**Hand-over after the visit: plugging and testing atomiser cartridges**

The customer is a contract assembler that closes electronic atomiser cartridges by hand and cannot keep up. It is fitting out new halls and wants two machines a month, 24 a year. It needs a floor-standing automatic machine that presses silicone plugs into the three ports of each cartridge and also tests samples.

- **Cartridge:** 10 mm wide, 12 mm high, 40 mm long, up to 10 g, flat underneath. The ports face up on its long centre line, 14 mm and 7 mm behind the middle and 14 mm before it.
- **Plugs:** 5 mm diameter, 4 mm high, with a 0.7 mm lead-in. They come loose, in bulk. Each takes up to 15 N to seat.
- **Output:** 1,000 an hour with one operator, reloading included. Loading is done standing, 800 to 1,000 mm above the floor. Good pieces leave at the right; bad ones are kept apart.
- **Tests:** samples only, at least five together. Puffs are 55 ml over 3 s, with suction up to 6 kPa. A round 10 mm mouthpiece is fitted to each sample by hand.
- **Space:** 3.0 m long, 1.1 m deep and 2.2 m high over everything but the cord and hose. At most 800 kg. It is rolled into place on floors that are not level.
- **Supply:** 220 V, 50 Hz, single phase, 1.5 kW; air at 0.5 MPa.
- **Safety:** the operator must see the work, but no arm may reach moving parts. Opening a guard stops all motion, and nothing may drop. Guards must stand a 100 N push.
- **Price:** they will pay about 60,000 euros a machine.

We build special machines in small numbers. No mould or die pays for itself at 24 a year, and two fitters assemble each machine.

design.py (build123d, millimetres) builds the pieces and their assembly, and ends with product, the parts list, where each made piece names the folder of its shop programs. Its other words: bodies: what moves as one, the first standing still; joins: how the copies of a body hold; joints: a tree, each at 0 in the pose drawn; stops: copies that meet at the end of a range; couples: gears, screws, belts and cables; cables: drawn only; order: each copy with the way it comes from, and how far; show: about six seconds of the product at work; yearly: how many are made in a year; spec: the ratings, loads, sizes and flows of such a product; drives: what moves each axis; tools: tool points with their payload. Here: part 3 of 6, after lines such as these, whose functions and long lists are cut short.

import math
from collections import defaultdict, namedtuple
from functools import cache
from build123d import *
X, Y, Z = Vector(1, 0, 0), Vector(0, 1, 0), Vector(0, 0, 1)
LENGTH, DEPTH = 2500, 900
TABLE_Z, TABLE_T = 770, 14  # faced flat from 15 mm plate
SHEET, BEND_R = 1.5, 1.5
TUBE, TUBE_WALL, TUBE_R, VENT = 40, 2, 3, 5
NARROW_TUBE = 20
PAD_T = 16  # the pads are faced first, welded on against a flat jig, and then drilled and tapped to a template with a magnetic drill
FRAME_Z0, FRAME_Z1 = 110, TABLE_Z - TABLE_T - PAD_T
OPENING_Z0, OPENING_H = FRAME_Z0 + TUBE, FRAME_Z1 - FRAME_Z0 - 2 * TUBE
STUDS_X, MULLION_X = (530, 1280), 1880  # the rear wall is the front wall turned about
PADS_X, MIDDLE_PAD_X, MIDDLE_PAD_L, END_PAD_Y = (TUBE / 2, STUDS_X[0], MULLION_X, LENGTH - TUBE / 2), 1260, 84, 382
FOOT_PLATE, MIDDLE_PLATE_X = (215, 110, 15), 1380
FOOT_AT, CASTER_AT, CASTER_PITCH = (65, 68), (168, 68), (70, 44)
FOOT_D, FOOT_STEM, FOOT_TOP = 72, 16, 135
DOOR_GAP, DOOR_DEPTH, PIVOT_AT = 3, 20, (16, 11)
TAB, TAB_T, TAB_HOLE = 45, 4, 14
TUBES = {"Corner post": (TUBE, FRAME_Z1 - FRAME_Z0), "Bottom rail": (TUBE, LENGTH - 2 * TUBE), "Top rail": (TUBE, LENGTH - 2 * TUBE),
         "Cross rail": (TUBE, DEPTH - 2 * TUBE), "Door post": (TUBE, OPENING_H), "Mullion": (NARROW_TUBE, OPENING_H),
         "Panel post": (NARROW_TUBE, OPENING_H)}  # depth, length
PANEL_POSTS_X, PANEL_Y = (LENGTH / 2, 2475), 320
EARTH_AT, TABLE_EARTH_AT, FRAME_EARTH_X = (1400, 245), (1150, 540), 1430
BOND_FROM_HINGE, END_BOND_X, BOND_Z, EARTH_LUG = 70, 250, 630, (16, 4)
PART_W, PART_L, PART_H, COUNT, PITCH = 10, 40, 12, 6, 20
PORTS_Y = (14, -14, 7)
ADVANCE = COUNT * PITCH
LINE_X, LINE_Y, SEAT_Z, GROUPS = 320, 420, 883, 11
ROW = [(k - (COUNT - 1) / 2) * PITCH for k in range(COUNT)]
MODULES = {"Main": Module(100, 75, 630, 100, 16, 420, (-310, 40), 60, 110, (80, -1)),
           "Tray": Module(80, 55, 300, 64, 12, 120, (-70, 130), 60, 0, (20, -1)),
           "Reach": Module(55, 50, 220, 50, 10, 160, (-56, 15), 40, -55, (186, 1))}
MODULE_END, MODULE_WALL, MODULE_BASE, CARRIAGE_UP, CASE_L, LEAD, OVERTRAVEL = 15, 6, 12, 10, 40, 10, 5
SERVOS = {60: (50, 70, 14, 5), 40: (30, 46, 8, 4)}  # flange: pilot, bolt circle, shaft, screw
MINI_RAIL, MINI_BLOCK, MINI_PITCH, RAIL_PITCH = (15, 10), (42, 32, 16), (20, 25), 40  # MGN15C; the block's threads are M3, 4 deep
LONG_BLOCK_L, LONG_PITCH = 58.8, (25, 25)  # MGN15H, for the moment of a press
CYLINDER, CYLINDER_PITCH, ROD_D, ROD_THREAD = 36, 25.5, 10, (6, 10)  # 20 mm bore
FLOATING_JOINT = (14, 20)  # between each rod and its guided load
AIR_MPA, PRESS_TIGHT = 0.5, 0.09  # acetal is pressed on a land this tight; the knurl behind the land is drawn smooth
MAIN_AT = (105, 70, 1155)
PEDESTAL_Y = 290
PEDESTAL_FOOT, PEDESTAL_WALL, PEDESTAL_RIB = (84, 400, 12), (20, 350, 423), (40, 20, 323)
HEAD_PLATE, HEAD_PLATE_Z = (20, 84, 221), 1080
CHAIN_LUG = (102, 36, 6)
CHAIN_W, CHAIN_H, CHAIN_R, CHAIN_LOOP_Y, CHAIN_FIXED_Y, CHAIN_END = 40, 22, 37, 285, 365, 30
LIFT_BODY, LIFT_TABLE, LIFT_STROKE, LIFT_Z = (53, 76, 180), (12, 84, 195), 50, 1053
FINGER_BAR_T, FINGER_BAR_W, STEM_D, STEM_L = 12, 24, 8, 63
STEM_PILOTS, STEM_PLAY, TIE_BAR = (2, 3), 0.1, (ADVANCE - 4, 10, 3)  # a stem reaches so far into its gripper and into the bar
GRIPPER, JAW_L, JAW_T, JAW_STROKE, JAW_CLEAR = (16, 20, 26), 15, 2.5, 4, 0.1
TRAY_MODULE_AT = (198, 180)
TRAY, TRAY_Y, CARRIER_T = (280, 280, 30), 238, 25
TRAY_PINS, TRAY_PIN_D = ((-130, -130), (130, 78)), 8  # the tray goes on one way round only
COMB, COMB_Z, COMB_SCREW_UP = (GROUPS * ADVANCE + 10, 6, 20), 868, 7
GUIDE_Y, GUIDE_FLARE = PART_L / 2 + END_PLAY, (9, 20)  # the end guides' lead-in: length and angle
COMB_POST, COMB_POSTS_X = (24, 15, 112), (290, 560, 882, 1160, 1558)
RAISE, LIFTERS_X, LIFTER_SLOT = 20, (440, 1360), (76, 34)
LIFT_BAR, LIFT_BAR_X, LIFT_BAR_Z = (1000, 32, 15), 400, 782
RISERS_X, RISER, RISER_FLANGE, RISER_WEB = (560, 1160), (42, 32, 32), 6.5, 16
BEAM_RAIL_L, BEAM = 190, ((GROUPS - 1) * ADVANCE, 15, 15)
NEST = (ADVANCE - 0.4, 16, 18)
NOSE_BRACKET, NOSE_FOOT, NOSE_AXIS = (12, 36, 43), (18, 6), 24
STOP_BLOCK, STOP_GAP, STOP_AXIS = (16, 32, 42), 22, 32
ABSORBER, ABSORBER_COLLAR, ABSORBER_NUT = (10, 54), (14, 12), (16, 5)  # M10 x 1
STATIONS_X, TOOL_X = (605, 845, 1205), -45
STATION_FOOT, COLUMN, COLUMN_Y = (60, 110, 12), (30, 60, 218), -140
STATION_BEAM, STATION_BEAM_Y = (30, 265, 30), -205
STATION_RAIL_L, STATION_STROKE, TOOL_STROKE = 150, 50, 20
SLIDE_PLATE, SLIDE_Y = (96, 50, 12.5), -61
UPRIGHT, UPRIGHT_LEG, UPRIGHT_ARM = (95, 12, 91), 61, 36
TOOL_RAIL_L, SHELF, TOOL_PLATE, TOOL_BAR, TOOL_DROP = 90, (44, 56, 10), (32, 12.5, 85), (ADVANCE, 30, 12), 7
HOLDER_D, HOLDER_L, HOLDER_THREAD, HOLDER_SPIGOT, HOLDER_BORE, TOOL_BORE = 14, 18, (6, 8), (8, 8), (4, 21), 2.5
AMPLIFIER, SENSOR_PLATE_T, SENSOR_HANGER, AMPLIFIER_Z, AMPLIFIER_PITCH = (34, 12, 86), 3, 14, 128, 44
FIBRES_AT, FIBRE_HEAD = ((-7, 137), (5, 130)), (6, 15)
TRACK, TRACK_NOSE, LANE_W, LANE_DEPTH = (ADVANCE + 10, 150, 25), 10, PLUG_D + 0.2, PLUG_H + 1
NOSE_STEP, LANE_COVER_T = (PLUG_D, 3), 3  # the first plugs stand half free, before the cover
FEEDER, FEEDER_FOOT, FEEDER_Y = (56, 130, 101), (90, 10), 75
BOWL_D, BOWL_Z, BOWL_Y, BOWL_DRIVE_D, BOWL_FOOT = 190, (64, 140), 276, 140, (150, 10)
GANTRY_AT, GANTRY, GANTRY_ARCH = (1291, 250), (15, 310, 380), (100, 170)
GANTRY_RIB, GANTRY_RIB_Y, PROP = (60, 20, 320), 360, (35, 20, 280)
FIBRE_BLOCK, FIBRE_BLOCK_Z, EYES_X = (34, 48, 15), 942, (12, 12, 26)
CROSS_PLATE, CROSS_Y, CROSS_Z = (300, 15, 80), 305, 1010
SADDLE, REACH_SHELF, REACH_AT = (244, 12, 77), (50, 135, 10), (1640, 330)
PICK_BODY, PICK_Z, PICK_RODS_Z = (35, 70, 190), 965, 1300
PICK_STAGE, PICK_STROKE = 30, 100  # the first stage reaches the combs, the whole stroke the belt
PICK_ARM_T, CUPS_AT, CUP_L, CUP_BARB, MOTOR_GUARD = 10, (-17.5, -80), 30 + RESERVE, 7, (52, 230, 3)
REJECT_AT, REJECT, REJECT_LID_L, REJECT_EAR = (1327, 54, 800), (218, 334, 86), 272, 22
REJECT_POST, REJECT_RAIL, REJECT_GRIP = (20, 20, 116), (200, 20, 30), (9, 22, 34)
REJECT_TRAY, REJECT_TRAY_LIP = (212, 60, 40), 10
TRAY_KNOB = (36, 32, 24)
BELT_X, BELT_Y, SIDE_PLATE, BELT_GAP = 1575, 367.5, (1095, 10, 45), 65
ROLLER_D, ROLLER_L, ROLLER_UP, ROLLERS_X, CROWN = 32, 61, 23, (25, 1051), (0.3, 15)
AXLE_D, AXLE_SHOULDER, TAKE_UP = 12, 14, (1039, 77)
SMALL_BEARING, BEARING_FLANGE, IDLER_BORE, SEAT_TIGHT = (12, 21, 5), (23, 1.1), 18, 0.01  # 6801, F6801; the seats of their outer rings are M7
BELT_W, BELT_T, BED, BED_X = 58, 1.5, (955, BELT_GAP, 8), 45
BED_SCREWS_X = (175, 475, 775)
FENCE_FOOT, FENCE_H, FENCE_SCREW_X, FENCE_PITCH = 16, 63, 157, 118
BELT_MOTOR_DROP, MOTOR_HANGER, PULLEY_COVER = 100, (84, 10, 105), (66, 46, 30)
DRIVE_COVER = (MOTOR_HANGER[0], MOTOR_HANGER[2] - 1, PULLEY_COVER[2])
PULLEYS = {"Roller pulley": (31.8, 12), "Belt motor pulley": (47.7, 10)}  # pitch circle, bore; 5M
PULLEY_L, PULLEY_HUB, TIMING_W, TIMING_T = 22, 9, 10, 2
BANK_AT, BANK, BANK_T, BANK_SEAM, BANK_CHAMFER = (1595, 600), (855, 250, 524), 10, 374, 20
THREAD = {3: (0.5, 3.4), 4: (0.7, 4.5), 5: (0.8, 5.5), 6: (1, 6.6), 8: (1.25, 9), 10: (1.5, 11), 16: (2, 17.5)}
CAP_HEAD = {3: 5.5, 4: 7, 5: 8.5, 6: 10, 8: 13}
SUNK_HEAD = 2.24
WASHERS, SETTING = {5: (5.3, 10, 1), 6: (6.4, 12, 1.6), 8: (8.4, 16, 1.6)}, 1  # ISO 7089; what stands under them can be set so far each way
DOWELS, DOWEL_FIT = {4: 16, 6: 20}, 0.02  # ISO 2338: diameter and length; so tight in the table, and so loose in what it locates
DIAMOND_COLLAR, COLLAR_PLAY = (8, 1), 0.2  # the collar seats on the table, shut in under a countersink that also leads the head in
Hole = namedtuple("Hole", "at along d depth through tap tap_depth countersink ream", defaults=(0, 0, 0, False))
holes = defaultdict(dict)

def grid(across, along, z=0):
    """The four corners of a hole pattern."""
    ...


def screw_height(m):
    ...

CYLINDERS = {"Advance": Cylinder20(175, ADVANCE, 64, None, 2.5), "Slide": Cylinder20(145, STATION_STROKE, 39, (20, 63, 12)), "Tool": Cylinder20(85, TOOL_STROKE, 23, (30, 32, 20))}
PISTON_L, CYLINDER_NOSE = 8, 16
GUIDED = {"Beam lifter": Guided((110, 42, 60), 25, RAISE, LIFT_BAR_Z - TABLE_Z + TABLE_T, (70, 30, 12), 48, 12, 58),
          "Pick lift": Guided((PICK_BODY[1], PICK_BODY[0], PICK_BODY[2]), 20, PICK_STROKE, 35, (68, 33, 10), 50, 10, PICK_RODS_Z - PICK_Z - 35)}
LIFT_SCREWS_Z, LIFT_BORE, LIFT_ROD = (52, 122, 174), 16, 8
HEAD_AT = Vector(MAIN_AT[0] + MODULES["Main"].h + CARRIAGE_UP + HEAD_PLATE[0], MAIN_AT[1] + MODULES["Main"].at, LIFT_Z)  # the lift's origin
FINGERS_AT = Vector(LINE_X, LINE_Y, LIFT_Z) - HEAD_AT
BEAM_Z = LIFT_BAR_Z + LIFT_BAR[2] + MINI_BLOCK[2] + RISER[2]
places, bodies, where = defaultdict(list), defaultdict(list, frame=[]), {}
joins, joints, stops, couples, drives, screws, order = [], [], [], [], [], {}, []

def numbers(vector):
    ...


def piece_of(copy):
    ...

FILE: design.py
class Bench:
    """A frame of reference in which pieces are put, screwed and jointed. `way` is the side from which a piece comes."""

    def __init__(self, frame=Location(), steps=order, body="frame"):
        self.frame, self.steps, self.body = frame, steps, body

    def point(self, p):
        return (self.frame * Location(Vector(p))).position

    def way(self, v):
        return self.point(v) - self.frame.position

    def at(self, origin=(0, 0, 0), x=X, z=Z, body=None):
        """The same bench, seen from another origin or body."""
        return Bench(self.frame * Plane(origin, x_dir=x, z_dir=z).location, self.steps, body or self.body)

    def later(self):
        """Keeps this place in the order for steps that are written further down."""
        self.steps.append([])
        return Bench(self.frame, self.steps[-1], self.body)

    def aside(self, name, way=Z, travel=60):
        """A sub-assembly that is built aside and goes in here."""
        self.steps.append({"group": name, "steps": []})
        group = Bench(self.frame, self.steps[-1]["steps"], self.body)
        self.step([f"@{name}"], way, travel)
        return group

    def step(self, copies, way, travel, **more):
        self.steps.append({"put": copies, **(more or {"from": numbers(self.way(way)), "travel": round(travel)})})

    def copy(self, piece, origin=(0, 0, 0), x=X, z=Z, body=None):
        places[piece].append(self.at(origin, x, z).frame)
        name = f"{piece}-{len(places[piece])}"
        where[name] = places[piece][-1]
        bodies[body or self.body].append(name)
        return name

    def put(self, piece, origin=(0, 0, 0), way=Z, x=X, z=Z, travel=40, body=None, **joined):
        """One copy in a step of its own; weld=, glue=, press= and so on name the copies that it is joined to."""
        name = self.copy(piece, origin, x, z, body)
        self.step([name], way, travel)
        joins.extend([name, other, how] for how, others in joined.items() for other in ([others] if isinstance(others, str) else others))
        return name

    def unit(self, *parts, way=Z, travel=40):
        """The parts of a bought unit in one step: each a piece, or a piece with its body, or with its body and origin."""
        parts = [(p,) if isinstance(p, str) else p for p in parts]
        names = [self.copy(p[0], p[2] if len(p) > 2 else (0, 0, 0), body=p[1] if len(p) > 1 else None) for p in parts]
        self.step(names, way, travel)
        return names

    def hole(self, copy, point, way, d, depth, through=True, **more):
        """A hole that enters the copy at this point."""
        back = Bench(where[copy].inverse())
        at, along = back.point(self.point(point)), back.way(-self.way(way))
        key = (*numbers(at + along * depth / 2), *(abs(v) for v in numbers(along)), d)
        holes[piece_of(copy)].setdefault(key, Hole(tuple(numbers(at)), tuple(numbers(along)), d, round(depth, 3), through, **more))

    def tap(self, copy, point, way, d, engaged, wall=0):
        """A thread through a wall, or a blind one with run-out."""
        pitch = THREAD[d][0]
        deep = wall or math.ceil(engaged + 2 * pitch)
        self.hole(copy, point, way, round(d - pitch, 1), wall or math.ceil(deep + 2 * pitch), bool(wall), tap=d, tap_depth=deep)

    def screw(self, size, points, way, through, into, wall=0, sink=0, body=None):
        """Screws such as "Cap 6x16" at points on the first piece's face, through (copy, thickness) pairs, into a thread.

        Those in the mechanism, the set screws, the piston rods and their joints go in with thread locker.
        A copy of None is a gap or a hole that is there already; sink is the depth of a counterbore.
        """
        kind, d, length = size.split()[0], *(float(v) if "." in v else int(v) for v in size.split()[1].split("x"))
        piece = f"{kind} screw {'' if kind == 'Tapping' else 'M'}{d}x{length}"
        screws[piece] = (kind, d, length)
        names = []
        for point in map(Vector, points):
            names.append(self.copy(piece, point - way * sink, Plane(point, z_dir=way).x_dir, way, body))
            depth = 0
            for copy, thickness in through:
                if copy:
                    first = not depth
                    self.hole(copy, point - way * depth, way, THREAD[round(d)][1], thickness, countersink=round(SUNK_HEAD * d, 2) * (first and kind == "Sunk"))
                    if first and sink:
                        self.hole(copy, point, way, CAP_HEAD[d] + 1, sink, False)
                depth += thickness
            if into and kind == "Tapping":
                self.hole(into, point - way * depth, way, round(0.76 * d, 1), wall)
            elif into:
                self.tap(into, point - way * depth, way, d, length + sink - depth, wall)
        self.step(names, way, length + sink + 2)
        return names

    def screw_settable(self, d, length, points, copy, t, into, wall=0, travel=40):
        """Cap screws along Z on washers, in holes so wide that the piece can be lined up before they are tightened."""
        washer = WASHERS[d][2]
        for point in points:
            self.hole(copy, point, Z, d + 2 * SETTING, t)
            self.put(f"Washer M{d}", point, travel=travel)
        self.screw(f"Cap {d}x{length}", [Vector(point) + Z * washer for point in points], Z, [(None, t + washer)], into, wall)

    def joint(self, name, kind, at, axis, on=None, **more):
        """A joint that moves the body of the same name."""
        joints.append({"name": name, "type": kind, "on": on or self.body, "moves": name, "at": numbers(self.point(at)), "axis": numbers(self.way(axis)), **more})

    def slide(self, name, at, axis, travel, between, by, rated, speed, peak=None, on=None):
        """A driven slide whose travel ends where the first copy of `between` meets the second, and at its other end the last."""
        self.joint(name, "slide", at, axis, on, range=list(travel))
        stops.extend({"joint": name, "at": end, "between": [between[0], between[k]]} for end, k in zip(travel, (1, -1)))
        drives.append({"joint": name, "by": list(by), "rated": rated, "peak": peak or rated, "speed": speed})


def air_force(bore, rod_d=0):
    return int(AIR_MPA * math.pi / 4 * (bore ** 2 - rod_d ** 2))


def flat(steps):
    """The steps in one list, with the places that were kept opened out."""
    out = []
    for step in steps:
        out += flat(step) if isinstance(step, list) else [{**step, "steps": flat(step["steps"])} if "group" in step else step]
    return out


shop = Bench()
SIDES = (shop, shop.at((LENGTH, DEPTH, 0), x=-X))  # the front wall and, turned about, the rear wall
UNDER_TABLE = TABLE_Z - TABLE_T

# ---- Welded frame (MIG)
half = TUBE / 2
corners, bottom_rails, top_rails = [], [], []
for side in SIDES:
    left = side.put("Corner post", (half, half, FRAME_Z0), weld=[])
    bottom_rails.append(side.put("Bottom rail", (TUBE, half, FRAME_Z0 + half), x=-Z, z=X, weld=left))
    corners.append((left, side.put("Corner post", (LENGTH - half, half, FRAME_Z0), X, weld=bottom_rails[-1])))
    if side is shop:
        low_rails = [shop.put("Cross rail", (x, TUBE, FRAME_Z0 + half), Y, x=X, z=Y, weld=on)
                     for x, on in ((half, left), (LENGTH / 2, bottom_rails[0]), (LENGTH - half, corners[0][1]))]
joins += [[low_rails[0], corners[1][1], "weld"], [low_rails[1], bottom_rails[1], "weld"], [low_rails[2], corners[1][0], "weld"]]
foot_plates = []
for side, rail, (left, right) in zip(SIDES, bottom_rails, corners):
    for x, hand, post in ((0, 1, [left]), (MIDDLE_PLATE_X, -1, []), (LENGTH, -1, [right])):
        z = FRAME_Z0 - FOOT_PLATE[2] * (hand > 0)
        foot_plates.append((side, x, hand, side.put("Foot plate", (x, 0, z), -Z, x=X * hand, z=Z * hand, weld=[rail, *post])))
shop.put("Cabinet floor", (LENGTH / 2, DEPTH / 2, OPENING_Z0), travel=OPENING_H + 60, weld=[*bottom_rails, *low_rails])
for side, rail, posts in zip(SIDES, bottom_rails, corners):
    studs = [side.put("Door post", (x, half, OPENING_Z0), weld=rail) for x in STUDS_X]
    mullion = side.put("Mullion", (MULLION_X, TUBE - NARROW_TUBE / 2, OPENING_Z0), weld=rail)
    top_rails.append(side.put("Top rail", (TUBE, half, FRAME_Z1 - half), x=-Z, z=X, weld=[*posts, *studs, mullion]))
    for x, post in ((TUBE, posts[0]), (STUDS_X[0] + half, studs[0])):
        side.put("Door stop", (x, DOOR_DEPTH, OPENING_Z0 + OPENING_H - 120), X, weld=post)
panel_posts = [shop.put("Panel post", (x, PANEL_Y + half, OPENING_Z0), x=Y, weld=rail) for x, rail in zip(PANEL_POSTS_X, low_rails[1:])]
high_rails = [shop.put("Cross rail", (x, TUBE, FRAME_Z1 - half), x=X, z=Y, weld=on) for x, on in
              ((half, [corners[0][0], corners[1][1]]), (LENGTH / 2, [*top_rails, panel_posts[0]]), (LENGTH - half, [corners[0][1], corners[1][0], panel_posts[1]]))]
for piece, (depth, _) in TUBES.items():  # vents
    holes[piece]["vent"] = Hole((0, depth / 2, 80), (0, -1, 0), VENT, TUBE_WALL, True)
pads, tabs = [], []
for side, rail, posts, other, ends in zip(SIDES, top_rails, corners, corners[::-1], ((low_rails[2], high_rails[2]), (low_rails[0], high_rails[0]))):
    for x, y, on in zip((*PADS_X, LENGTH - half), (half,) * 4 + (END_PAD_Y,), (posts[0], rail, rail, posts[1], ends[1])):
        pads.append((side.point((x, y, TABLE_Z)), side.put("Table pad", (x - half, y - half, FRAME_Z1), weld=on)))
    pads.append((side.point((MIDDLE_PAD_X, half, TABLE_Z)), side.put("Middle pad", (MIDDLE_PAD_X - MIDDLE_PAD_L / 2, 0, FRAME_Z1), weld=rail)))
    end = side.at((LENGTH - SHEET, DEPTH / 2, OPENING_Z0 + OPENING_H / 2), x=Y, z=X)  # X along the end, Y up, Z outward
    tabs.append([])
    for i, j in ((-1, -1), (-1, 1), (1, -1), (1, 1)):
        corner = Vector(i * (DEPTH / 2 - TUBE), j * OPENING_H / 2, -TAB_T)
        tab = end.put("Corner tab", corner, x=X * -i if i == j else Y * -j, weld=[posts[1] if i < 0 else other[0], ends[j > 0]])
        tabs[-1].append((tab, corner + Vector(-i * TAB_HOLE, -j * TAB_HOLE, TAB_T + SHEET)))
pads.append((Vector(LENGTH / 2, DEPTH / 2, TABLE_Z), shop.put("Table pad", (LENGTH / 2 - half, DEPTH / 2 - half, FRAME_Z1), weld=high_rails[1])))

# ---- Earth studs, welded on and masked before coating
welded, bonds = shop.later(), []
RAIL_STUD_Z = FRAME_Z1 - half


def earth_stud(bench, on, x, y, z):
    """On the inner face of a wall whose Y points inward; its terminal hangs down."""
    bench.put("Earth stud", (x, y, z), Y, -Z, Y, 15, weld=on)


def bond(wall, group, sheet, member, x):
    """A stud on a door or panel, and one on the frame's rail above it."""
    earth_stud(Bench(wall.frame, group.steps, group.body), sheet, x, SHEET, BOND_Z)
    earth_stud(Bench(wall.frame, welded.steps), member, x, TUBE, RAIL_STUD_Z)
    bonds.append((wall, x, group.body))


earth_stud(welded, top_rails[0], FRAME_EARTH_X, TUBE, RAIL_STUD_Z)

# ---- Casters and feet. The casters hang clear of the floor; that they roll and swivel is left out of the joints
for side, x, hand, plate in foot_plates:
    under = FRAME_Z0 - FOOT_PLATE[2]
    caster = side.at((x + hand * CASTER_AT[0], CASTER_AT[1], under))
    fork, _ = caster.unit("Caster fork", "Caster wheel", way=-Z)
    caster.screw("Button 8x16", grid(*CASTER_PITCH, -4), -Z, [(fork, 4)], plate, wall=FOOT_PLATE[2])
    foot = side.at((x + hand * FOOT_AT[0], FOOT_AT[1], 0))
    foot.tap(plate, (0, 0, under), -Z, FOOT_STEM, 0, wall=FOOT_PLATE[2])
    foot = foot.aside(f"foot {len(places['Foot pad']) + 1}", -Z)
    foot.unit("Levelling foot", "Foot pad")
    foot.put("Lock nut", (0, 0, under - 8), travel=60)

# ---- Table
table = shop.put("Table", (0, 0, UNDER_TABLE))
for point, pad in pads:
    shop.screw("Sunk 10x25", [point], Z, [(table, TABLE_T)], pad, wall=PAD_T)

BELOW_RAILS = 110  # what is fitted under the table comes in through a door's opening, this far down


def under_table(bench, size, points, into, wall=0):
    """Screws from inside the cabinet up through the table; the bench's z = 0 is the table's top."""
    bench.screw(size, [(x, y, -TABLE_T) for x, y in points], -Z, [(table, TABLE_T)], into, wall)
    bench.steps[-1]["travel"] = BELOW_RAILS


def dowel(bench, d, points, far_apart=False):
    """Pins that are pressed half into the table. Of two far apart the second is a diamond pin, with its lands across the line to the first."""
    half_l = DOWELS[d] / 2
    for k, (x, y) in enumerate(points):
        bench.hole(table, (x, y, 0), Z, d - DOWEL_FIT, TABLE_T, ream=True)
        piece, line = ("Diamond pin", Vector(x, y) - Vector(points[0])) if far_apart and k else (f"Dowel {d}", X)
        bench.put(piece, (x, y, -half_l), x=line, travel=DOWELS[d] + 5, press=table)


def dowel_holes(bench, d, points, copy, wall=0, far_apart=False):
    """The slip holes for them in the underside of a copy."""
    over_collar = DIAMOND_COLLAR[0] + 2 * (DIAMOND_COLLAR[1] + COLLAR_PLAY)
    for k, (x, y) in enumerate(points):
        bench.hole(copy, (x, y, 0), -Z, d + DOWEL_FIT, wall or DOWELS[d] / 2 + 3, bool(wall), ream=True, countersink=over_collar if far_apart and k else 0)


def fit_module(bench, kind, name, rated, way=Z):
    """A ball screw module with its servo. Its carriage is the body `name`; gives the module's body, carriage and case."""
    m, part = MODULES[kind], f"{kind} module"
    axis, driven = screw_height(m), (m.length - MODULE_END, 0, 0)
    rotor_body = f"{name} motor" if m.fold else f"{name} screw"
    group = bench.aside(name, way)
    body, carriage, screw, case, *rest = group.unit(
        f"{part} body", (f"{part} carriage", name, (m.at, 0, 0)), (f"{part} screw", f"{name} screw"), f"{part} case",
        *([(f"{part} pulley", f"{name} screw"), (f"{part} motor pulley", rotor_body), f"{part} belt", f"{part} lid"] if m.fold else []),
        f"{part} cover", f"{part} end plate", f"{part} end", (f"{part} end", None, driven), f"{part} bearing", (f"{part} bearing", None, driven),
        (f"{part} sensor", None, (m.home[0], m.home[1] * m.w / 2, m.h / 2)))
    hub = rest[1] if m.fold else group.put("Coupling", way=X, body=rotor_body, clamp=screw)
    motor = group.at((m.length + CASE_L * (not m.fold), m.fold, axis), x=Y, z=X if m.fold else -X)
    stator, rotor = motor.unit(f"{kind} servo", (f"{kind} servo rotor", rotor_body), way=-Z)
    joins.append([hub, rotor, "clamp"])
    _, circle, _, d = SERVOS[m.flange]
    motor.screw(f"Cap {d}x{16 if d == 5 else 12}", grid(circle / math.sqrt(2), circle / math.sqrt(2), -6), -Z, [(stator, 6)], case, wall=10 * bool(m.fold))
    bench.slide(name, (m.at, 0, axis), X, m.range, (carriage, body), (stator, rotor), rated, 500, 3 * rated)
    bench.joint(f"{name} screw", "hinge", (m.length / 2, 0, axis), X)
    couples.append({"follows": f"{name} screw", "drive": name, "ratio": -360 / LEAD, "between": [screw, carriage], "unit": True})
    if m.fold:
        bench.joint(rotor_body, "hinge", (m.length, m.fold, axis), X)
        couples.append({"follows": rotor_body, "drive": f"{name} screw", "between": [rest[1], rest[0]], "belt": rest[2]})
    return body, carriage, case

def fit_rail(bench, piece, length, carrier, base, at, long=False):
    """A miniature rail along the bench's X on the copy `base`; gives its block, which belongs to the body `carrier`."""
    track, slider = bench.unit(piece, ("Long rail block" if long else "Rail block", carrier, (at, 0, 0)))
    places_x = range(length % RAIL_PITCH // 2, length, RAIL_PITCH)
    reach = (LONG_BLOCK_L if long else MINI_BLOCK[0]) / 2 + 3
    covered = [x for x in places_x if abs(x - at) < reach]
    for xs in ([x for x in places_x if x not in covered], covered):
        bench.screw("Cap 3x10", [(x, 0, MINI_RAIL[1]) for x in xs], Z, [(track, MINI_RAIL[1])], base, sink=4.5)
    bench.steps[-1]["aside"] = {slider: numbers(bench.way(X * (covered[-1] - at + reach + 2)))}
    return slider


def fit_cylinder(bench, kind, name, holder, load, ports, wall=0):
    """A 20 mm cylinder with its nose at the bench's origin; a floating joint ties its rod to `load`. Gives its body and piston."""
    c = CYLINDERS[kind]
    bench.tap(load, (0, 0, c.out), -Z, *ROD_THREAD, wall)
    before = bench.later()
    body, piston = bench.unit(f"{kind} cylinder", (f"{kind} piston", name), way=-Z, travel=c.out + 15)
    shoulder = Z * (c.out - FLOATING_JOINT[1])
    if kind == "Tool":
        before.put("Floating joint", shoulder, -Z, body=name)
        bench.hole(holder, (0, 0, 0), -Z, FLOATING_JOINT[0] + 2, SHELF[2])
        bench.screw("Cap 4x16", grid(30, 30, -6), -Z, [(body, 6)], holder, wall=SHELF[2])
    else:
        bench.hole(holder, (0, 0, NOSE_BRACKET[0]), Z, ROD_D + 2, NOSE_BRACKET[0])
        bench.screw("Cap 4x20", grid(CYLINDER_PITCH, CYLINDER_PITCH, NOSE_BRACKET[0]), Z, [(holder, NOSE_BRACKET[0])], body)
        bench.put("Floating joint", shoulder, body=name)
    for z in (-CYLINDER_NOSE + 2, 10 - c.length):
        fit_valve(bench, body, ports * (15 if kind == "Tool" else CYLINDER / 2) + Z * z, ports)
    return body, piston


def fit_pusher(bench, kind, name, base, load, ports, wall=0, base_wall=0):
    """A cylinder along the bench's X. It is screwed to its bracket first, and the bracket is lined up with the rail last."""
    group = bench.aside(f"{name} cylinder", -X)
    bracket = group.put("Nose bracket")
    cylinder = fit_cylinder(group.at((0, 0, NOSE_AXIS), x=Z, z=X), kind, name, bracket, load, ports, wall)
    bench.screw("Cap 4x16", [(NOSE_BRACKET[0] + 11, s * 11, NOSE_FOOT[1]) for s in (-1, 1)], Z, [(bracket, NOSE_FOOT[1])], base, base_wall)
    return cylinder


def fit_valve(bench, body, point, way):
    bench.hole(body, point, way, 4.2, 4.5, False, tap=5, tap_depth=4.5)
    bench.put("Flow valve", point, way, Plane(point, z_dir=way).x_dir, way, 8)


def fit_pulley(bench, piece, way=Z):
    """Along the bench's Z, hub first, with a set screw from its X."""
    wheel, bore = bench.put(piece, way=way, travel=PULLEY_L + 1), PULLEYS[piece][1]
    bench.hole(wheel, (bore / 2 + 6, 0, PULLEY_HUB / 2), X, 3.3, 7, tap=4, tap_depth=7)
    bench.screw("Set 4x6", [(bore / 2 + 6, 0, PULLEY_HUB / 2)], X, [], None)
    return wheel


def fit_bearing(bench, size, body, way, seat, shaft=None):
    """Outer and inner ring on the bench's z = 0, pressed into a seat."""
    outer, inner = bench.unit(f"Bearing {size} outer ring", (f"Bearing {size} inner ring", body), way=way, travel=25)
    joins.append([outer, seat, "press"])
    return inner


def fit_belt(bench, piece, origin=(0, 0, 0)):
    """The belts are endless, and are slipped over their wheels before these are drawn apart; wound in place."""
    name = bench.copy(piece, origin)
    bench.step([name], None, 0, in_place="wound")
    return name


BELT_PLANE = (PULLEY_HUB + PULLEY_L) / 2
FULL_FACE, ROD_SIDE = air_force(20), air_force(20, ROD_D)  # a cylinder with a tail rod has the smaller force both ways

# ---- Conveyor
belt = shop.at((BELT_X, BELT_Y, TABLE_Z))
group = belt.aside("conveyor")
inner, outer = BELT_GAP / 2, BELT_GAP / 2 + SIDE_PLATE[1]
rear_plate = group.put("Side plate", (0, inner, 0))
group.hole(rear_plate, (ROLLERS_X[0], outer, ROLLER_UP), Y, SMALL_BEARING[1] - SEAT_TIGHT, SIDE_PLATE[1], ream=True, countersink=SMALL_BEARING[1] + 0.6)
group.hole(rear_plate, (ROLLERS_X[0], inner, ROLLER_UP), -Y, SMALL_BEARING[1] - 1, 1, countersink=SMALL_BEARING[1] + 0.6)  # the seat's other lead-in
head, tail = (group.at((x, 0, ROLLER_UP), x=Z, z=Y) for x in ROLLERS_X)
fit_bearing(head.at((0, 0, inner - BEARING_FLANGE[1])), "F6801", "belt", -Z, rear_plate)
bed_z = ROLLER_UP + ROLLER_D / 2 - BED[2] / 2
bed = group.put("Belt bed", (BED_X, -inner, bed_z - BED[2] / 2), -Y)
group.screw("Button 4x20", [(x, outer, bed_z) for x in BED_SCREWS_X], Y, [(rear_plate, SIDE_PLATE[1])], bed)
drive_roller = head.put("Drive roller", way=-Z, body="belt")
idler = tail.aside("idler", -Z).at(body="idler")
idler_roller = idler.put("Idler roller", (0, 0, -ROLLER_L / 2))
axle = idler.put("Idler axle", body="frame", travel=ROLLER_L + 20)
for s in (-1, 1):
    fit_bearing(idler.at((0, 0, s * (ROLLER_L - SMALL_BEARING[2]) / 2 - SMALL_BEARING[2] / 2)), 6801, "frame", Z * s, idler_roller)
flat_belt = fit_belt(group, "Conveyor belt")
near = group.aside("front side", -Y)
front_plate = near.put("Side plate", (0, -outer, 0))
fit_bearing(near.at((ROLLERS_X[0], BEARING_FLANGE[1] - inner, ROLLER_UP), z=-Y), "F6801", "belt", -Z, front_plate)
group.screw("Button 4x20", [(x, -outer, bed_z) for x in BED_SCREWS_X], -Y, [(front_plate, SIDE_PLATE[1])], bed)
slot_end = TAKE_UP[0] + TAKE_UP[1] / 2
for s, plate in ((-1, front_plate), (1, rear_plate)):
    y = s * (inner + outer) / 2
    group.screw("Cap 5x50", [(SIDE_PLATE[0], y, ROLLER_UP)], X, [(plate, SIDE_PLATE[0] - slot_end + 2), (None, slot_end - 2 - ROLLERS_X[1] - AXLE_D / 2)], axle, wall=AXLE_D)
    edge = group.at((SIDE_PLATE[0] / 2, s * outer, SIDE_PLATE[2]), x=X * -s)
    edge.screw("Button 3x8", [(s * (SIDE_PLATE[0] / 2 - FENCE_SCREW_X - k * FENCE_PITCH), SIDE_PLATE[1] / 2, SHEET) for k in range(8)], Z,
               [(edge.put("Rear fence" if s > 0 else "Fence"), SHEET)], plate)
    under_table(belt, "Cap 5x25", [(x, y) for x in (100, 780)], plate)
pulley_y = outer + 2.5
roller_pulley = fit_pulley(head.at((0, 0, pulley_y), body="belt"), "Roller pulley")
hanger_y = pulley_y + PULLEY_L + 3
group = belt.aside("belt drive", -Z)
hanger = group.put("Motor hanger", (ROLLERS_X[0] - MOTOR_HANGER[0] / 2, hanger_y, -TABLE_T - MOTOR_HANGER[2]))
motor = group.at((ROLLERS_X[0], hanger_y + MOTOR_HANGER[1], ROLLER_UP - BELT_MOTOR_DROP), z=-Y)
belt_motor, belt_shaft = motor.unit("Belt motor", ("Belt motor shaft", "belt motor"), way=-Z)
motor.hole(hanger, (0, 0, MOTOR_HANGER[1]), Z, 14, MOTOR_HANGER[1])
motor.screw_settable(5, 20, grid(66, 66, MOTOR_HANGER[1]), hanger, MOTOR_HANGER[1], belt_motor)  # to tension its belt
motor_pulley = fit_pulley(group.at((ROLLERS_X[0], pulley_y, ROLLER_UP - BELT_MOTOR_DROP), x=X, z=Y, body="belt motor"), "Belt motor pulley", -Z)
belt.screw("Sunk 5x25", [(ROLLERS_X[0] + s * 30, hanger_y + MOTOR_HANGER[1] / 2, 0) for s in (-1, 1)], Z, [(table, TABLE_T)], hanger)
timing = fit_belt(belt, "Drive belt", (ROLLERS_X[0], pulley_y + BELT_PLANE, ROLLER_UP))
hood = belt.at((PULLEY_COVER[0] / 2, outer + PULLEY_COVER[2], PULLEY_COVER[1] / 2 + 0.5), z=-Y)
for s in (-1, 1):
    hood.put("Cover spacer", (23, s * 11, SHEET), -Z)
hood.screw("Button 4x35", [(23, s * 11, 0) for s in (-1, 1)], -Z, [(hood.put("Pulley cover", way=-Z), SHEET), (None, PULLEY_COVER[2] - SHEET)], rear_plate, wall=SIDE_PLATE[1])
hood = belt.at((ROLLERS_X[0], hanger_y - DRIVE_COVER[2], DRIVE_COVER[1] / 2 - MOTOR_HANGER[2] - TABLE_T), z=Y)
points, first = [Vector(s * 34, 8, 0) for s in (-1, 1)], len(order)
for point in points:
    hood.put("Cover spacer", point + Z * SHEET)
hood.screw("Button 4x35", points, -Z, [(hood.put("Drive cover"), SHEET), (None, DRIVE_COVER[2] - SHEET)], hanger, wall=MOTOR_HANGER[1])
order[first:] = [{"put": step["put"], "path": [[0, -40, 0], [0, 0, -BELOW_RAILS]]} for step in order[first:]]
head.joint("belt", "hinge", (0, 0, 0), Z)
tail.joint("idler", "hinge", (0, 0, 0), Z)
motor.joint("belt motor", "hinge", (0, 0, 0), -Z)
couples += [{"follows": "belt", "drive": "belt motor", "between": [roller_pulley, motor_pulley], "belt": timing},
            {"follows": "idler", "drive": "belt", "between": [idler_roller, drive_roller], "belt": flat_belt}]
drives.append({"joint": "belt motor", "by": [belt_motor, belt_shaft], "rated": 3.4, "peak": 4, "speed": 324})  # 54 rpm: 135 mm/s at the belt

# ---- Walking beam
line = shop.at((0, LINE_Y, TABLE_Z))
LIFTER, LIFTER_PORTS_Z, lifters = GUIDED["Beam lifter"], (-18, -43), []
for x in LIFTERS_X:
    under = line.at((x, 0, -TABLE_T))
    group = under.aside(f"lifter {len(lifters) + 1}", -Z, BELOW_RAILS)
    lifters.append(group.unit("Beam lifter", ("Beam lifter rods", "transfer lift")))
    for z in LIFTER_PORTS_Z:
        fit_valve(group, lifters[-1][0], Vector(0, LIFTER.size[1] / 2, z), Y)
    under.screw("Sunk 5x25", grid(94, 28, TABLE_T), Z, [(table, TABLE_T)], lifters[-1][0])
# Both lifters hang on one valve and give twice this force; the drive names the first alone
line.slide("transfer lift", (LIFTERS_X[0], 0, 0), Z, (0, RAISE), lifters[0][::-1], lifters[0], air_force(LIFTER.bore), 100)
top = LIFT_BAR_Z - TABLE_Z + LIFT_BAR[2]
group = line.aside("lift bar").at((0, 0, top), body="transfer lift")
lift_bar = group.put("Lift bar", (LIFT_BAR_X, -LIFT_BAR[1] / 2, -LIFT_BAR[2]))
risers = []
for x in RISERS_X:
    slider = fit_rail(group.at((x - 30, 0, 0)), "Beam rail", BEAM_RAIL_L, "transfer advance", lift_bar, 30)
    seat = group.at((x, 0, MINI_BLOCK[2]), body="transfer advance")
    risers.append(seat.put("Beam riser"))
    seat.screw("Cap 3x10", grid(*MINI_PITCH, RISER_FLANGE), Z, [(risers[-1], RISER_FLANGE)], slider)
absorbers = []  # they brake the beam at 0.7 g, and their collars set its step
for s in (-1, 1):
    buffer = group.at((RISERS_X[0] + ADVANCE / 2 + s * (ADVANCE + RISER[0]) / 2, 0, 0), x=X * s)
    stop = buffer.aside(f"beam stop {len(absorbers) + 1}")
    stop_block = stop.put("Stop block", (STOP_GAP, -STOP_BLOCK[1] / 2, 0))
    axis = stop.at((0, 0, STOP_AXIS), x=Y, z=-X)
    axis.hole(stop_block, (0, 0, -STOP_GAP), Z, ABSORBER[0] + 0.2, STOP_BLOCK[0])
    damper = axis.aside(f"absorber {len(absorbers) + 1}")
    absorbers.append(damper.put("Shock absorber"))
    damper.put("Absorber nut", (0, 0, -STOP_GAP), -Z)
    axis.put("Absorber nut", (0, 0, -STOP_GAP - STOP_BLOCK[0] - ABSORBER_NUT[1]), -Z)
    buffer.screw("Cap 4x40", [(STOP_GAP + STOP_BLOCK[0] / 2, y, STOP_BLOCK[2]) for y in (-10.5, 10.5)], Z, [(stop_block, STOP_BLOCK[2])], lift_bar, wall=LIFT_BAR[2], sink=10)
nose = group.at((RISERS_X[1] - RISER[0] / 2 - CYLINDERS["Advance"].out, 0, 0))
advance = fit_pusher(nose, "Advance", "transfer advance", lift_bar, risers[1], Y, base_wall=LIFT_BAR[2])
for x, (_, rods) in zip(LIFTERS_X, lifters):
    line.screw("Cap 5x25", [(x + s * 12, s * 9, top) for s in (-1, 1)], Z, [(lift_bar, LIFT_BAR[2])], rods, wall=12, body="transfer lift")
nose.slide("transfer advance", (0, 0, NOSE_AXIS), X, (0, ADVANCE), (risers[0], *absorbers), advance, ROD_SIDE, 300, FULL_FACE)
walking = line.at((0, 0, BEAM_Z - TABLE_Z + BEAM[2]), body="transfer advance")
centre_beam = walking.put("Centre beam", (LINE_X - ADVANCE / 2, -BEAM[1] / 2, -BEAM[2]))
for x, riser in zip(RISERS_X, risers):
    walking.screw("Sunk 5x25", [(x + s * 12, 0, 0) for s in (-1, 1)], Z, [(centre_beam, BEAM[2])], riser)
for x in range(LINE_X, LINE_X + BEAM[0], ADVANCE):
    nest = walking.put("Nest", (x, 0, 0))
    walking.screw("Cap 3x20", [(x + s * 2 * PITCH, 0, NEST[2]) for s in (-1, 1)], Z, [(nest, NEST[2])], centre_beam, sink=5)
for s in (-1, 1):
    side = line.at((LINE_X + (GROUPS - 1) * ADVANCE / 2, 0, 0), x=X * s)
    along, y = [s * (x - side.frame.position.X) for x in COMB_POSTS_X], GUIDE_Y + SHEET + COMB_POST[1] / 2
    dowel(side, 4, [(x + 7, y) for x in along])
    group = side.aside(f"comb {'front' if s < 0 else 'rear'}")
    comb = group.put("Fixed comb", (0, GUIDE_Y - COMB[1] * (s > 0), COMB_Z - TABLE_Z), x=X * s)
    guide = group.put("End guide", (0, GUIDE_Y, COMB_Z - TABLE_Z), Y)
    for x in along:
        post = group.put("Comb post", (x + COMB_POST[0] / 2, y + COMB_POST[1] / 2, 0), Y, -X)
        group.screw("Sunk 5x20", [(x, y + COMB_POST[1] / 2, COMB_Z - TABLE_Z + COMB_SCREW_UP)], Y, [(post, COMB_POST[1]), (guide, SHEET)], comb, wall=COMB[1])
        dowel_holes(side, 4, [(x + 7, y)], post)
        under_table(side, "Cap 6x30", [(x - 6, y)], post)

# ---- Tray slide
tray_slide = shop.at((*TRAY_MODULE_AT, TABLE_Z))
SMALL = MODULES["Tray"]
SMALL_BACK = [(x, y) for x in (40, SMALL.length - 40) for y in (-22, 22)]
body, carriage, _ = fit_module(tray_slide, "Tray", "tray slide", 340)
under_table(tray_slide, "Cap 5x25", SMALL_BACK, body, MODULE_BASE)
deck = tray_slide.at((SMALL.at, 0, SMALL.h + CARRIAGE_UP + CARRIER_T), body="tray slide")
middle = Y * (TRAY_Y - TRAY_MODULE_AT[1])
carrier = deck.put("Tray carrier", middle - Z * CARRIER_T)
deck.screw("Cap 5x25", grid(40, 50), Z, [(carrier, CARRIER_T)], carriage, wall=CARRIAGE_UP - 1, sink=8)
pins = [middle + pin for pin in TRAY_PINS]
for pin in pins:
    deck.tap(carrier, pin, Z, 5, 12)
    deck.put("Locating pin", pin)
tray = deck.put("Tray", middle, rests=carrier)
for pin in pins:
    deck.hole(tray, pin, -Z, TRAY_PIN_D + 0.3, 12, False)

# ---- Loader
site, pins = shop.at((MAIN_AT[0], PEDESTAL_Y, TABLE_Z)), [(-20, y) for y in (-13, PEDESTAL_WALL[1] + 13)]
dowel(site, 6, pins, far_apart=True)
loader = shop.aside("pedestal").at((MAIN_AT[0], PEDESTAL_Y, TABLE_Z + PEDESTAL_FOOT[2]))
foot = loader.put("Pedestal foot", (-63, -25, -PEDESTAL_FOOT[2]))
wall = loader.put("Pedestal wall", (-PEDESTAL_WALL[0], 0, 0))
loader.screw("Sunk 8x30", [(-PEDESTAL_WALL[0] / 2, y, -PEDESTAL_FOOT[2]) for y in (40, 175, 310)], -Z, [(foot, PEDESTAL_FOOT[2])], wall)
for y in (PEDESTAL_RIB[1] / 2, PEDESTAL_WALL[1] - PEDESTAL_RIB[1] / 2):
    rib = loader.put("Pedestal rib", (-PEDESTAL_WALL[0] - PEDESTAL_RIB[0], y - PEDESTAL_RIB[1] / 2, 0))
    loader.screw("Sunk 8x30", [(-PEDESTAL_WALL[0] - PEDESTAL_RIB[0] / 2, y, -PEDESTAL_FOOT[2])], -Z, [(foot, PEDESTAL_FOOT[2])], rib)
    loader.screw("Sunk 8x35", [(0, y, z) for z in (110, 270)], X, [(wall, PEDESTAL_WALL[0])], rib)
    if y < PEDESTAL_RIB[1]:  # earth screw
        loader.screw("Cap 6x12", [(-PEDESTAL_WALL[0] - PEDESTAL_RIB[0] / 2, 0, 134)], -Y, [], rib)
floor_of = Bench(loader.frame)
floor_of.screw_settable(8, 25, [(x, y, 0) for x in (-48, 9) for y in (-13, PEDESTAL_WALL[1] + 13)], foot, PEDESTAL_FOOT[2], table, TABLE_T)
dowel_holes(site, 6, pins, foot, PEDESTAL_FOOT[2], far_apart=True)
MAIN = MODULES["Main"]
main = shop.at(MAIN_AT, x=Y, z=X)
main_body, carriage, _ = fit_module(main, "Main", "main slide", 680)
main.screw("Cap 6x30", [(x, y, -PEDESTAL_WALL[0]) for x in (265, 400, 525) for y in (-30, 30)], -Z, [(wall, PEDESTAL_WALL[0])], main_body, wall=MODULE_BASE)
head = shop.at(HEAD_AT, body="main slide")
plate_top = HEAD_PLATE_Z + HEAD_PLATE[2] - LIFT_Z
head_plate = head.put("Head plate", (-HEAD_PLATE[0], -HEAD_PLATE[1] / 2, HEAD_PLATE_Z - LIFT_Z), X)
head.screw("Cap 5x20", [(0, y, z + MAIN_AT[2] - LIFT_Z) for y, z, _ in grid(60, 60)], X, [(head_plate, HEAD_PLATE[0])], carriage, wall=CARRIAGE_UP - 1, sink=8)
CHAIN_X, CHAIN_Z = MAIN_AT[0] + 3 + CHAIN_W / 2, MAIN_AT[2] + MAIN.w / 2 + CHAIN_H / 2
fixed_end = shop.at((CHAIN_X, CHAIN_FIXED_Y, CHAIN_Z - CHAIN_H / 2))
fixed_end.screw("Button 4x8", [(s * 12, -12, 3) for s in (-1, 1)], Z, [(fixed_end.put("Chain end"), 3)], main_body, wall=MODULE_WALL)
group = head.aside("chain lug")
lug = group.put("Chain lug", (-CHAIN_LUG[0], -CHAIN_LUG[1] + 6, plate_top))
moving_end = group.at((CHAIN_X - HEAD_AT.X, 0, plate_top), x=-X, z=-Z)
moving_end.screw("Button 4x8", [(s * 12, -12, 3) for s in (-1, 1)], Z, [(moving_end.put("Chain end"), 3)], lug, wall=CHAIN_LUG[2])
head.screw("Cap 5x16", [(-HEAD_PLATE[0] / 2, y, plate_top + CHAIN_LUG[2]) for y in (-22, -2)], Z, [(lug, CHAIN_LUG[2])], head_plate)
group = head.aside("loader head", X)
lift = group.unit("Loader lift", ("Loader lift table", "loader lift"))
for y in (-20, 20):
    fit_valve(group, lift[0], Vector(LIFT_BODY[0] / 2, -LIFT_BODY[1] / 2, 102 + 3.5 * y), -Y)
hand = group.at(body="loader lift")
finger_bar = hand.put("Finger bar", way=-Z)
hand.screw("Cap 5x20", [(x, 0, -FINGER_BAR_T) for x in (20, 44)], -Z, [(finger_bar, FINGER_BAR_T)], lift[1], wall=10)
grippers = []
for k, x in enumerate(ROW, 1):
    finger = hand.at(FINGERS_AT + Vector(x, 0, -FINGER_BAR_T - STEM_L))
    finger.hole(finger_bar, (0, 0, STEM_L), -Z, STEM_D + STEM_PLAY, STEM_PILOTS[1], False)
    finger.put("Finger stem", way=-Z)
    gripper = finger.unit("Gripper", ("Gripper jaw", f"finger {k}"), way=-Z)
    finger.screw("Cap 4x80", [(0, 0, STEM_L + FINGER_BAR_T)], Z, [(finger_bar, FINGER_BAR_T), (None, STEM_L + STEM_PILOTS[0])], gripper[0], sink=4)
    finger.slide(f"finger {k}", (0, 0, -GRIPPER[2] + 4.5), -X, (0, JAW_STROKE), gripper[::-1], gripper, 10, 40)  # 10 N by air, to open; a spring closes it
    grippers.append(gripper[0])
backs = hand.at(FINGERS_AT + Vector(0, GRIPPER[1] / 2, -FINGER_BAR_T - STEM_L - TIE_BAR[1] / 2 - 1), z=Y)
tie_bar = backs.put("Tie bar", (-TIE_BAR[0] / 2, -TIE_BAR[1] / 2, 0))
for x, gripper in zip(ROW, grippers):
    backs.screw("Button 3x8", [(x, 0, TIE_BAR[2])], Z, [(tie_bar, TIE_BAR[2])], gripper)
head.screw("Cap 5x30", [(LIFT_BODY[0], 0, z) for z in LIFT_SCREWS_Z], X, [(lift[0], LIFT_BODY[0])], head_plate, sink=33)
head.slide("loader lift", (LIFT_BODY[0] / 2, 0, 0), Z, (-LIFT_STROKE, 0), lift[::-1], lift, 2 * air_force(LIFT_BORE, LIFT_ROD), 200, 2 * air_force(LIFT_BORE))


def fit_amplifier(bench, holder, t, piece="Amplifier"):
    bench.screw(f"Button 3x{8 if t < 5 else 20}", [(0, t, z) for z in (18, 68)], Y, [(holder, t)], bench.put(piece, way=-Y))


# ---- Three stations: a slide along Y carries an upright slide with six suction tools. Its stroke nut sets how deep they press.
# Each stands, with its track and bowl, in line with its own port; it is lined up on the combs, and then pinned.
tool_bars = []
for n, (x0, port_y) in enumerate(zip(STATIONS_X, PORTS_Y), 1):
    slide_name, lift_name = f"station {n} slide", f"station {n} lift"
    site = shop.at((x0, LINE_Y + port_y, TABLE_Z))
    feed = site.at((TOOL_X, STATION_STROKE, 0))
    stand, track_z = feed.at((0, FEEDER_Y, 0)), FEEDER[2] + TRACK[2]
    feeder = stand.put("Linear feeder")
    stand.screw_settable(5, 20, grid(74, 100, FEEDER_FOOT[1]), feeder, FEEDER_FOOT[1], table, TABLE_T)
    track = feed.put("Feed track", (0, 0, FEEDER[2]))
    stand.screw("Cap 5x25", grid(2 * PITCH, 90, track_z), Z, [(track, TRACK[2])], feeder, sink=8)
    lane_cover = feed.put("Lane cover", (-TRACK[0] / 2, NOSE_STEP[0], track_z))
    stand.screw("Button 4x12", grid(4 * PITCH, 90, track_z + LANE_COVER_T), Z, [(lane_cover, LANE_COVER_T)], track)
    stand = feed.at((0, BOWL_Y, 0))
    bowl_drive = stand.put("Bowl drive")
    stand.screw_settable(5, 20, grid(126, 126, BOWL_FOOT[1]), bowl_drive, BOWL_FOOT[1], table, TABLE_T)
    stand.screw("Button 8x20", [(0, 0, BOWL_Z[0] + 6)], Z, [(stand.put("Feeder bowl"), 6)], bowl_drive)

    group = site.aside(f"station {n}")
    under, top = STATION_FOOT[2] + COLUMN[2], STATION_FOOT[2] + COLUMN[2] + STATION_BEAM[2]
    foot = group.put("Station foot", (-STATION_FOOT[0] / 2, COLUMN_Y - STATION_FOOT[1] / 2, 0))
    column = group.put("Station column", (-COLUMN[0] / 2, COLUMN_Y - COLUMN[1] / 2, STATION_FOOT[2]))
    group.screw("Sunk 8x30", [(0, COLUMN_Y + s * 16, 0) for s in (-1, 1)], -Z, [(foot, STATION_FOOT[2])], column)
    beam = group.put("Station beam", (-STATION_BEAM[0] / 2, STATION_BEAM_Y, under))
    group.screw("Cap 6x35", [(0, COLUMN_Y + s * 16, top) for s in (-1, 1)], Z, [(beam, STATION_BEAM[2])], column, sink=7)
    twin = n == 2
    for x, z in FIBRES_AT[:1 + twin]:  # the upper head skims the passing cartridges for anything proud, the lower one counts them
        eye = group.at((x, COLUMN_Y + COLUMN[1] / 2, z), z=Y)
        eye.hole(column, (0, 0, -COLUMN[1]), -Z, 8, COLUMN[1] - FIBRE_HEAD[1] - 3, False)
        eye.tap(column, (0, 0, 0), Z, *FIBRE_HEAD)
        eye.put("Fibre head", travel=20)
    rail_y = COLUMN_Y + COLUMN[1] / 2 + 10
    slider = fit_rail(group.at((0, rail_y, under), x=Y, z=-Z), "Slide rail", STATION_RAIL_L, slide_name, beam, SLIDE_Y - rail_y, long=True)
    level = under - MINI_BLOCK[2]
    carrier = group.aside(f"station {n} carrier", -X, 40).at(body=slide_name)
    left, front = COLUMN[0] / 2 - UPRIGHT[0], SLIDE_Y + SLIDE_PLATE[1] / 2 - UPRIGHT[1]
    back, z_axis = front + UPRIGHT[1], left + UPRIGHT_LEG / 2 + 1.5
    slide_plate = carrier.put("Slide plate", (left, SLIDE_Y - SLIDE_PLATE[1] / 2, level - SLIDE_PLATE[2]))
    upright = carrier.put("Station upright", (left, front, level))
    carrier.screw("Cap 5x20", [(z_axis + s * 18, front + UPRIGHT[1] / 2, level - SLIDE_PLATE[2]) for s in (-1, 1)], -Z, [(slide_plate, SLIDE_PLATE[2])], upright)
    tool_slider = fit_rail(carrier.at((z_axis, back, level + 1), x=Z, z=Y), "Tool rail", TOOL_RAIL_L, lift_name, upright, 53)
    tools = carrier.at((z_axis, back + MINI_BLOCK[2], level - TOOL_DROP), body=lift_name)
    tool_plate = tools.put("Tool plate", (-TOOL_PLATE[0] / 2, 0, 0), Y)
    tools.screw("Cap 3x16", [(y, TOOL_PLATE[1], x + 54 + TOOL_DROP) for x, y, _ in grid(*MINI_PITCH)], Y, [(tool_plate, TOOL_PLATE[1])], tool_slider)
    tool_bar = tools.put("Tool bar", (TOOL_X - z_axis - TOOL_BAR[0] / 2, 0, -TOOL_BAR[2]), -Z)
    tools.screw("Cap 4x20", [(s * 10, TOOL_PLATE[1] / 2, -TOOL_BAR[2]) for s in (-1, 1)], -Z, [(tool_bar, TOOL_BAR[2])], tool_plate)
    for x in ROW:
        seat = carrier.at((TOOL_X + x, 0, level - TOOL_DROP - TOOL_BAR[2]), body=lift_name)
        seat.tap(tool_bar, (0, 0, 0), -Z, *HOLDER_THREAD, wall=TOOL_BAR[2])
        seat.put("Tool tip", (0, 0, -HOLDER_L), -Z, travel=12, press=seat.put("Tool holder", way=-Z, travel=12))
        seat.put("Hose elbow", (0, 0, TOOL_BAR[2]), travel=6)
    shelf_z = level + UPRIGHT[2] + SHELF[2]
    shelf = carrier.put("Cylinder shelf", (z_axis - SHELF[0] / 2, front, shelf_z - SHELF[2]))
    carrier.screw("Cap 5x20", [(z_axis + s * 14, front + UPRIGHT[1] / 2, shelf_z) for s in (-1, 1)], Z, [(shelf, SHELF[2])], upright)
    axis = carrier.at((z_axis, back + MINI_BLOCK[2] + TOOL_PLATE[1] / 2, shelf_z), z=-Z)
    press = fit_cylinder(axis, "Tool", lift_name, shelf, tool_plate, Y)
    axis.slide(lift_name, (0, 0, 0), -Z, (-TOOL_STROKE, 0), press[::-1], press, ROD_SIDE, 200)
    group.screw("Cap 3x16", [(y, SLIDE_Y + x, level - SLIDE_PLATE[2]) for x, y, _ in grid(*LONG_PITCH)], -Z, [(slide_plate, SLIDE_PLATE[2])], slider, body=slide_name)
    nose = group.at((0, front - CYLINDERS["Slide"].out, top), x=Y)
    pusher = fit_pusher(nose, "Slide", slide_name, beam, upright, X, UPRIGHT[1])
    nose.slide(slide_name, (0, 0, NOSE_AXIS), X, (0, STATION_STROKE), pusher[::-1], pusher, ROD_SIDE, 200)
    sensors = group.aside(f"station {n} sensors", -Y).at((0, STATION_BEAM_Y, AMPLIFIER_Z))
    sensor_holder = sensors.put("Twin sensor plate" if twin else "Sensor plate")
    for k in range(1 + twin):
        fit_amplifier(sensors.at((SENSOR_HANGER / 2 - 5 - AMPLIFIER[0] / 2 - k * AMPLIFIER_PITCH + 3, -SENSOR_PLATE_T, 0)), sensor_holder, SENSOR_PLATE_T)
    group.screw("Button 4x10", [(0, STATION_BEAM_Y - SENSOR_PLATE_T, under + z) for z in (7, 21)], -Y, [(sensor_holder, SENSOR_PLATE_T)], beam)
    site.screw_settable(6, 25, [(x, COLUMN_Y + y, z) for x, y, z in grid(46, 86, STATION_FOOT[2])], foot, STATION_FOOT[2], table, TABLE_T, travel=110)
    pins = [(s * 23, COLUMN_Y + s * 28) for s in (-1, 1)]
    dowel(site, 6, pins)
    dowel_holes(site, 6, pins, foot, STATION_FOOT[2])
    tool_bars.append(tool_bar)

# ---- Reject box
reject = shop.at(REJECT_AT)
rails = [reject.put("Reject rail", ((REJECT[0] - REJECT_RAIL[0]) / 2, y - REJECT_RAIL[1] / 2, -REJECT_RAIL[2])) for y in (46, 246)]
reject_pan = reject.put("Reject pan", (REJECT[0] / 2, REJECT[1] / 2 + 2, 0))
for y, support in zip((46, 246), rails):
    reject.screw("Button 6x45", [(REJECT[0] / 2 + s * 80, y, SHEET) for s in (-1, 1)], Z, [(reject_pan, SHEET), (support, REJECT_RAIL[2])], table, wall=TABLE_T)
grip = reject.put("Reject grip", (REJECT[0], 4, 26), X)
reject.screw("Button 3x8", [(REJECT[0] - SHEET, 4 + REJECT_GRIP[1] / 2, 26 + z) for z in (7, REJECT_GRIP[2] - 7)], -X, [(reject_pan, SHEET)], grip, wall=REJECT_GRIP[0])
post = reject.put("Reject post", (-REJECT_EAR, 0, -REJECT_RAIL[2]))
under_table(reject.at((0, 0, -REJECT_RAIL[2])), "Cap 8x30", [(REJECT_POST[0] / 2 - REJECT_EAR, REJECT_POST[1] / 2)], post)
reject_lid = reject.put("Reject lid")
reject.screw("Button 4x10", [(REJECT_POST[0] / 2 - REJECT_EAR, -SHEET, z) for z in (12, 42, 72)], -Y, [(reject_lid, SHEET)], post)
# To be emptied, the tray is raised by its knob, drawn forward over the lid, and taken out through the bank door
group = reject.aside("reject tray", travel=REJECT_TRAY[2] + 2).at((REJECT[0] / 2, (REJECT_LID_L + REJECT[1] + 2 - SHEET) / 2, REJECT[2] - REJECT_TRAY[2]))
reject_tray = group.put("Reject tray", rests=reject_pan)
tab = group.at((0, -REJECT_TRAY[1] / 2, REJECT_TRAY[2] + 2 * SHEET))
knob = tab.put("Reject knob", (-TRAY_KNOB[0] / 2, -TRAY_KNOB[1], 0), -Y)
tab.screw("Button 4x12", [(s * 10, SHEET, TRAY_KNOB[2] / 2) for s in (-1, 1)], Y, [(reject_tray, SHEET)], knob)

# ---- Unloader: its cross plate spans from the gantry to a prop, and a rib takes the traverse's thrust
site, pins = shop.at((*GANTRY_AT, TABLE_Z)), [(GANTRY[0] / 2, y) for y in (55, 290)]
dowel(site, 6, pins, far_apart=True)
group = shop.aside("unloader")
gantry = group.put("Gantry plate", (*GANTRY_AT, TABLE_Z))
dowel_holes(site, 6, pins, gantry, far_apart=True)
face_x = GANTRY_AT[0] + GANTRY[0]
rib = group.put("Gantry rib", (GANTRY_AT[0] - GANTRY_RIB[0], GANTRY_RIB_Y - GANTRY_RIB[1] / 2, TABLE_Z), -X)
group.screw("Cap 6x25", [(face_x, GANTRY_RIB_Y, z) for z in (800, 900, 1070)], X, [(gantry, GANTRY[0])], rib, sink=7)
cross = group.put("Cross plate", (face_x, CROSS_Y, CROSS_Z - CROSS_PLATE[2] / 2), X)
group.screw("Cap 6x30", [(GANTRY_AT[0], CROSS_Y + CROSS_PLATE[1] / 2, CROSS_Z + k * 30) for k in (-1, 0, 1)], -X, [(gantry, GANTRY[0])], cross)
fit_amplifier(group.at((face_x, 335, 878), x=Y), gantry, GANTRY[0], "Plug amplifier")
over = group.at((face_x, LINE_Y, FIBRE_BLOCK_Z))  # a head looks down on each port as the cartridges pass, and tells a plug from an open hole
fibre_block = over.put("Fibre block", (0, -FIBRE_BLOCK[1] / 2, 0), X)
over.screw("Cap 4x25", [(-GANTRY[0], s * 6, FIBRE_BLOCK[2] / 2) for s in (-1, 1)], -X, [(gantry, GANTRY[0])], fibre_block)
eyes = [over.at((x, y, 0), z=-Z) for x, y in zip(EYES_X, PORTS_Y)]
for eye in eyes:
    eye.tap(fibre_block, (0, 0, 0), Z, *FIBRE_HEAD, FIBRE_BLOCK[2])
    eye.put("Fibre head", travel=20)
traverse = group.at((face_x + 2, CROSS_Y + CROSS_PLATE[1], CROSS_Z), z=Y)
body, carriage, _ = fit_module(traverse, "Tray", "unloader traverse", 340)
traverse.screw("Sunk 5x25", [(x, y, -CROSS_PLATE[1]) for x, y in SMALL_BACK], -Z, [(cross, CROSS_PLATE[1])], body, wall=MODULE_BASE)
rider = group.at(body="unloader traverse")
saddle_y, shelf_z = traverse.point((0, 0, SMALL.h + CARRIAGE_UP)).Y, CROSS_Z + CROSS_PLATE[2] / 2 + 2
saddle = rider.put("Saddle", (REACH_AT[0] - SADDLE[0], saddle_y, shelf_z - SADDLE[2]), Y)
traverse.screw("Cap 5x20", [(x + SMALL.at, y, z) for x, y, z in grid(40, 50, SMALL.h + CARRIAGE_UP + SADDLE[1])], Z, [(saddle, SADDLE[1])], carriage,
               wall=CARRIAGE_UP - 1, body="unloader traverse")
shelf = rider.put("Reach shelf", (REACH_AT[0] - REACH_SHELF[0], REACH_AT[1] + 30, shelf_z))
rider.screw("Sunk 5x20", [(REACH_AT[0] - x, saddle_y + SADDLE[1] / 2, shelf_z + REACH_SHELF[2]) for x in (12, 38)], Z, [(shelf, REACH_SHELF[2])], saddle)
REACH = MODULES["Reach"]

reach = rider.at((*REACH_AT, shelf_z + REACH_SHELF[2] + REACH.w / 2), x=Y, z=-X)
body, carriage, case = fit_module(reach, "Reach", "unloader reach", 170, -Y)
reach.screw("Sunk 4x16", [(x, REACH.w / 2 + REACH_SHELF[2], z) for x in (90, 150) for z in (18, 34)], Y, [(shelf, REACH_SHELF[2])], body, wall=MODULE_WALL)
lid_at = reach.point((REACH.length + 5, REACH.fold - REACH.flange / 2 - 8, REACH.h / 2 + 1))
motor_guard = rider.put("Motor guard", lid_at + Vector(-MOTOR_GUARD[0] / 2, 20 - MOTOR_GUARD[1], 0))
rider.screw("Button 3x8", [lid_at + Vector(s * 19, 0, MOTOR_GUARD[2]) for s in (-1, 1)], Z, [(motor_guard, MOTOR_GUARD[2])], case)
pick_at = reach.point((REACH.at, 0, REACH.h + CARRIAGE_UP + PICK_BODY[0] / 2))
picker = group.at((pick_at.X, pick_at.Y, PICK_Z), body="unloader reach")
head = picker.aside("pick head", -X)
pick = head.at((0, 0, GUIDED["Pick lift"].out), x=Y, z=-Z).unit("Pick lift", ("Pick lift rods", "unloader lift"))
PICK_PORTS_Z = (1022, 1135, 1170)
for z in PICK_PORTS_Z:
    fit_valve(head, pick[0], Vector(-PICK_BODY[0] / 2, 0, z - PICK_Z), -X)
hand = head.at(body="unloader lift")
pick_arm = hand.put("Pick arm", way=-Z)
hand.screw("Cap 5x20", [(s * 10, s * 13, -PICK_ARM_T) for s in (-1, 1)], -Z, [(pick_arm, PICK_ARM_T)], pick[1], wall=10)
for x in ROW:
    hand.tap(pick_arm, (CUPS_AT[0] + x, CUPS_AT[1], -PICK_ARM_T), -Z, 5, 0, PICK_ARM_T)
    hand.put("Vacuum cup", (CUPS_AT[0] + x, CUPS_AT[1], -PICK_ARM_T), -Z, travel=10)
cups = hand.point((*CUPS_AT, -PICK_ARM_T))
picker.screw("Cap 4x40", [(-PICK_BODY[0] / 2, y, z + pick_at.Z - PICK_Z) for y, z, _ in grid(28, 30)], -X, [(pick[0], PICK_BODY[0])], carriage, wall=CARRIAGE_UP - 1)
picker.slide("unloader lift", (0, 0, 0), Z, (-PICK_STROKE, 0), pick[::-1], pick, ROD_SIDE, 200, FULL_FACE)
OVER_BELT = joints[-1]["after"] = {"unloader traverse": SMALL.range[1] - OVERTRAVEL, "unloader reach": round(BELT_Y - cups.Y, 1)}
under_table(site, "Cap 6x30", [(GANTRY[0] / 2, y) for y in (25, 95, 265)], gantry)
under_table(site, "Cap 8x30", [(-10, GANTRY_RIB_Y - GANTRY_AT[1])], rib)
stand = shop.at((face_x + CROSS_PLATE[0] - PROP[0] / 2, CROSS_Y - PROP[1], TABLE_Z))
prop = stand.put("Gantry prop", (-PROP[0] / 2, 0, 0), -Y)
stand.screw("Cap 6x30", [(0, 0, CROSS_Z - TABLE_Z + s * 25) for s in (-1, 1)], -Y, [(prop, PROP[1])], cross, wall=CROSS_PLATE[1])
under_table(stand, "Cap 6x30", [(s * 9, PROP[1] / 2) for s in (-1, 1)], prop)

# ---- Test bank: each head is a port, joined by a valve to a piston pump that draws puffs through a sample.
# Samples are taken from the belt and pushed into the nozzles by hand, while the line stands for a new tray.
site = shop.at((*BANK_AT, TABLE_Z))
bank = site.aside("test bank")
bank_front = bank.put("Bank front", (BANK_T, 0, 0))
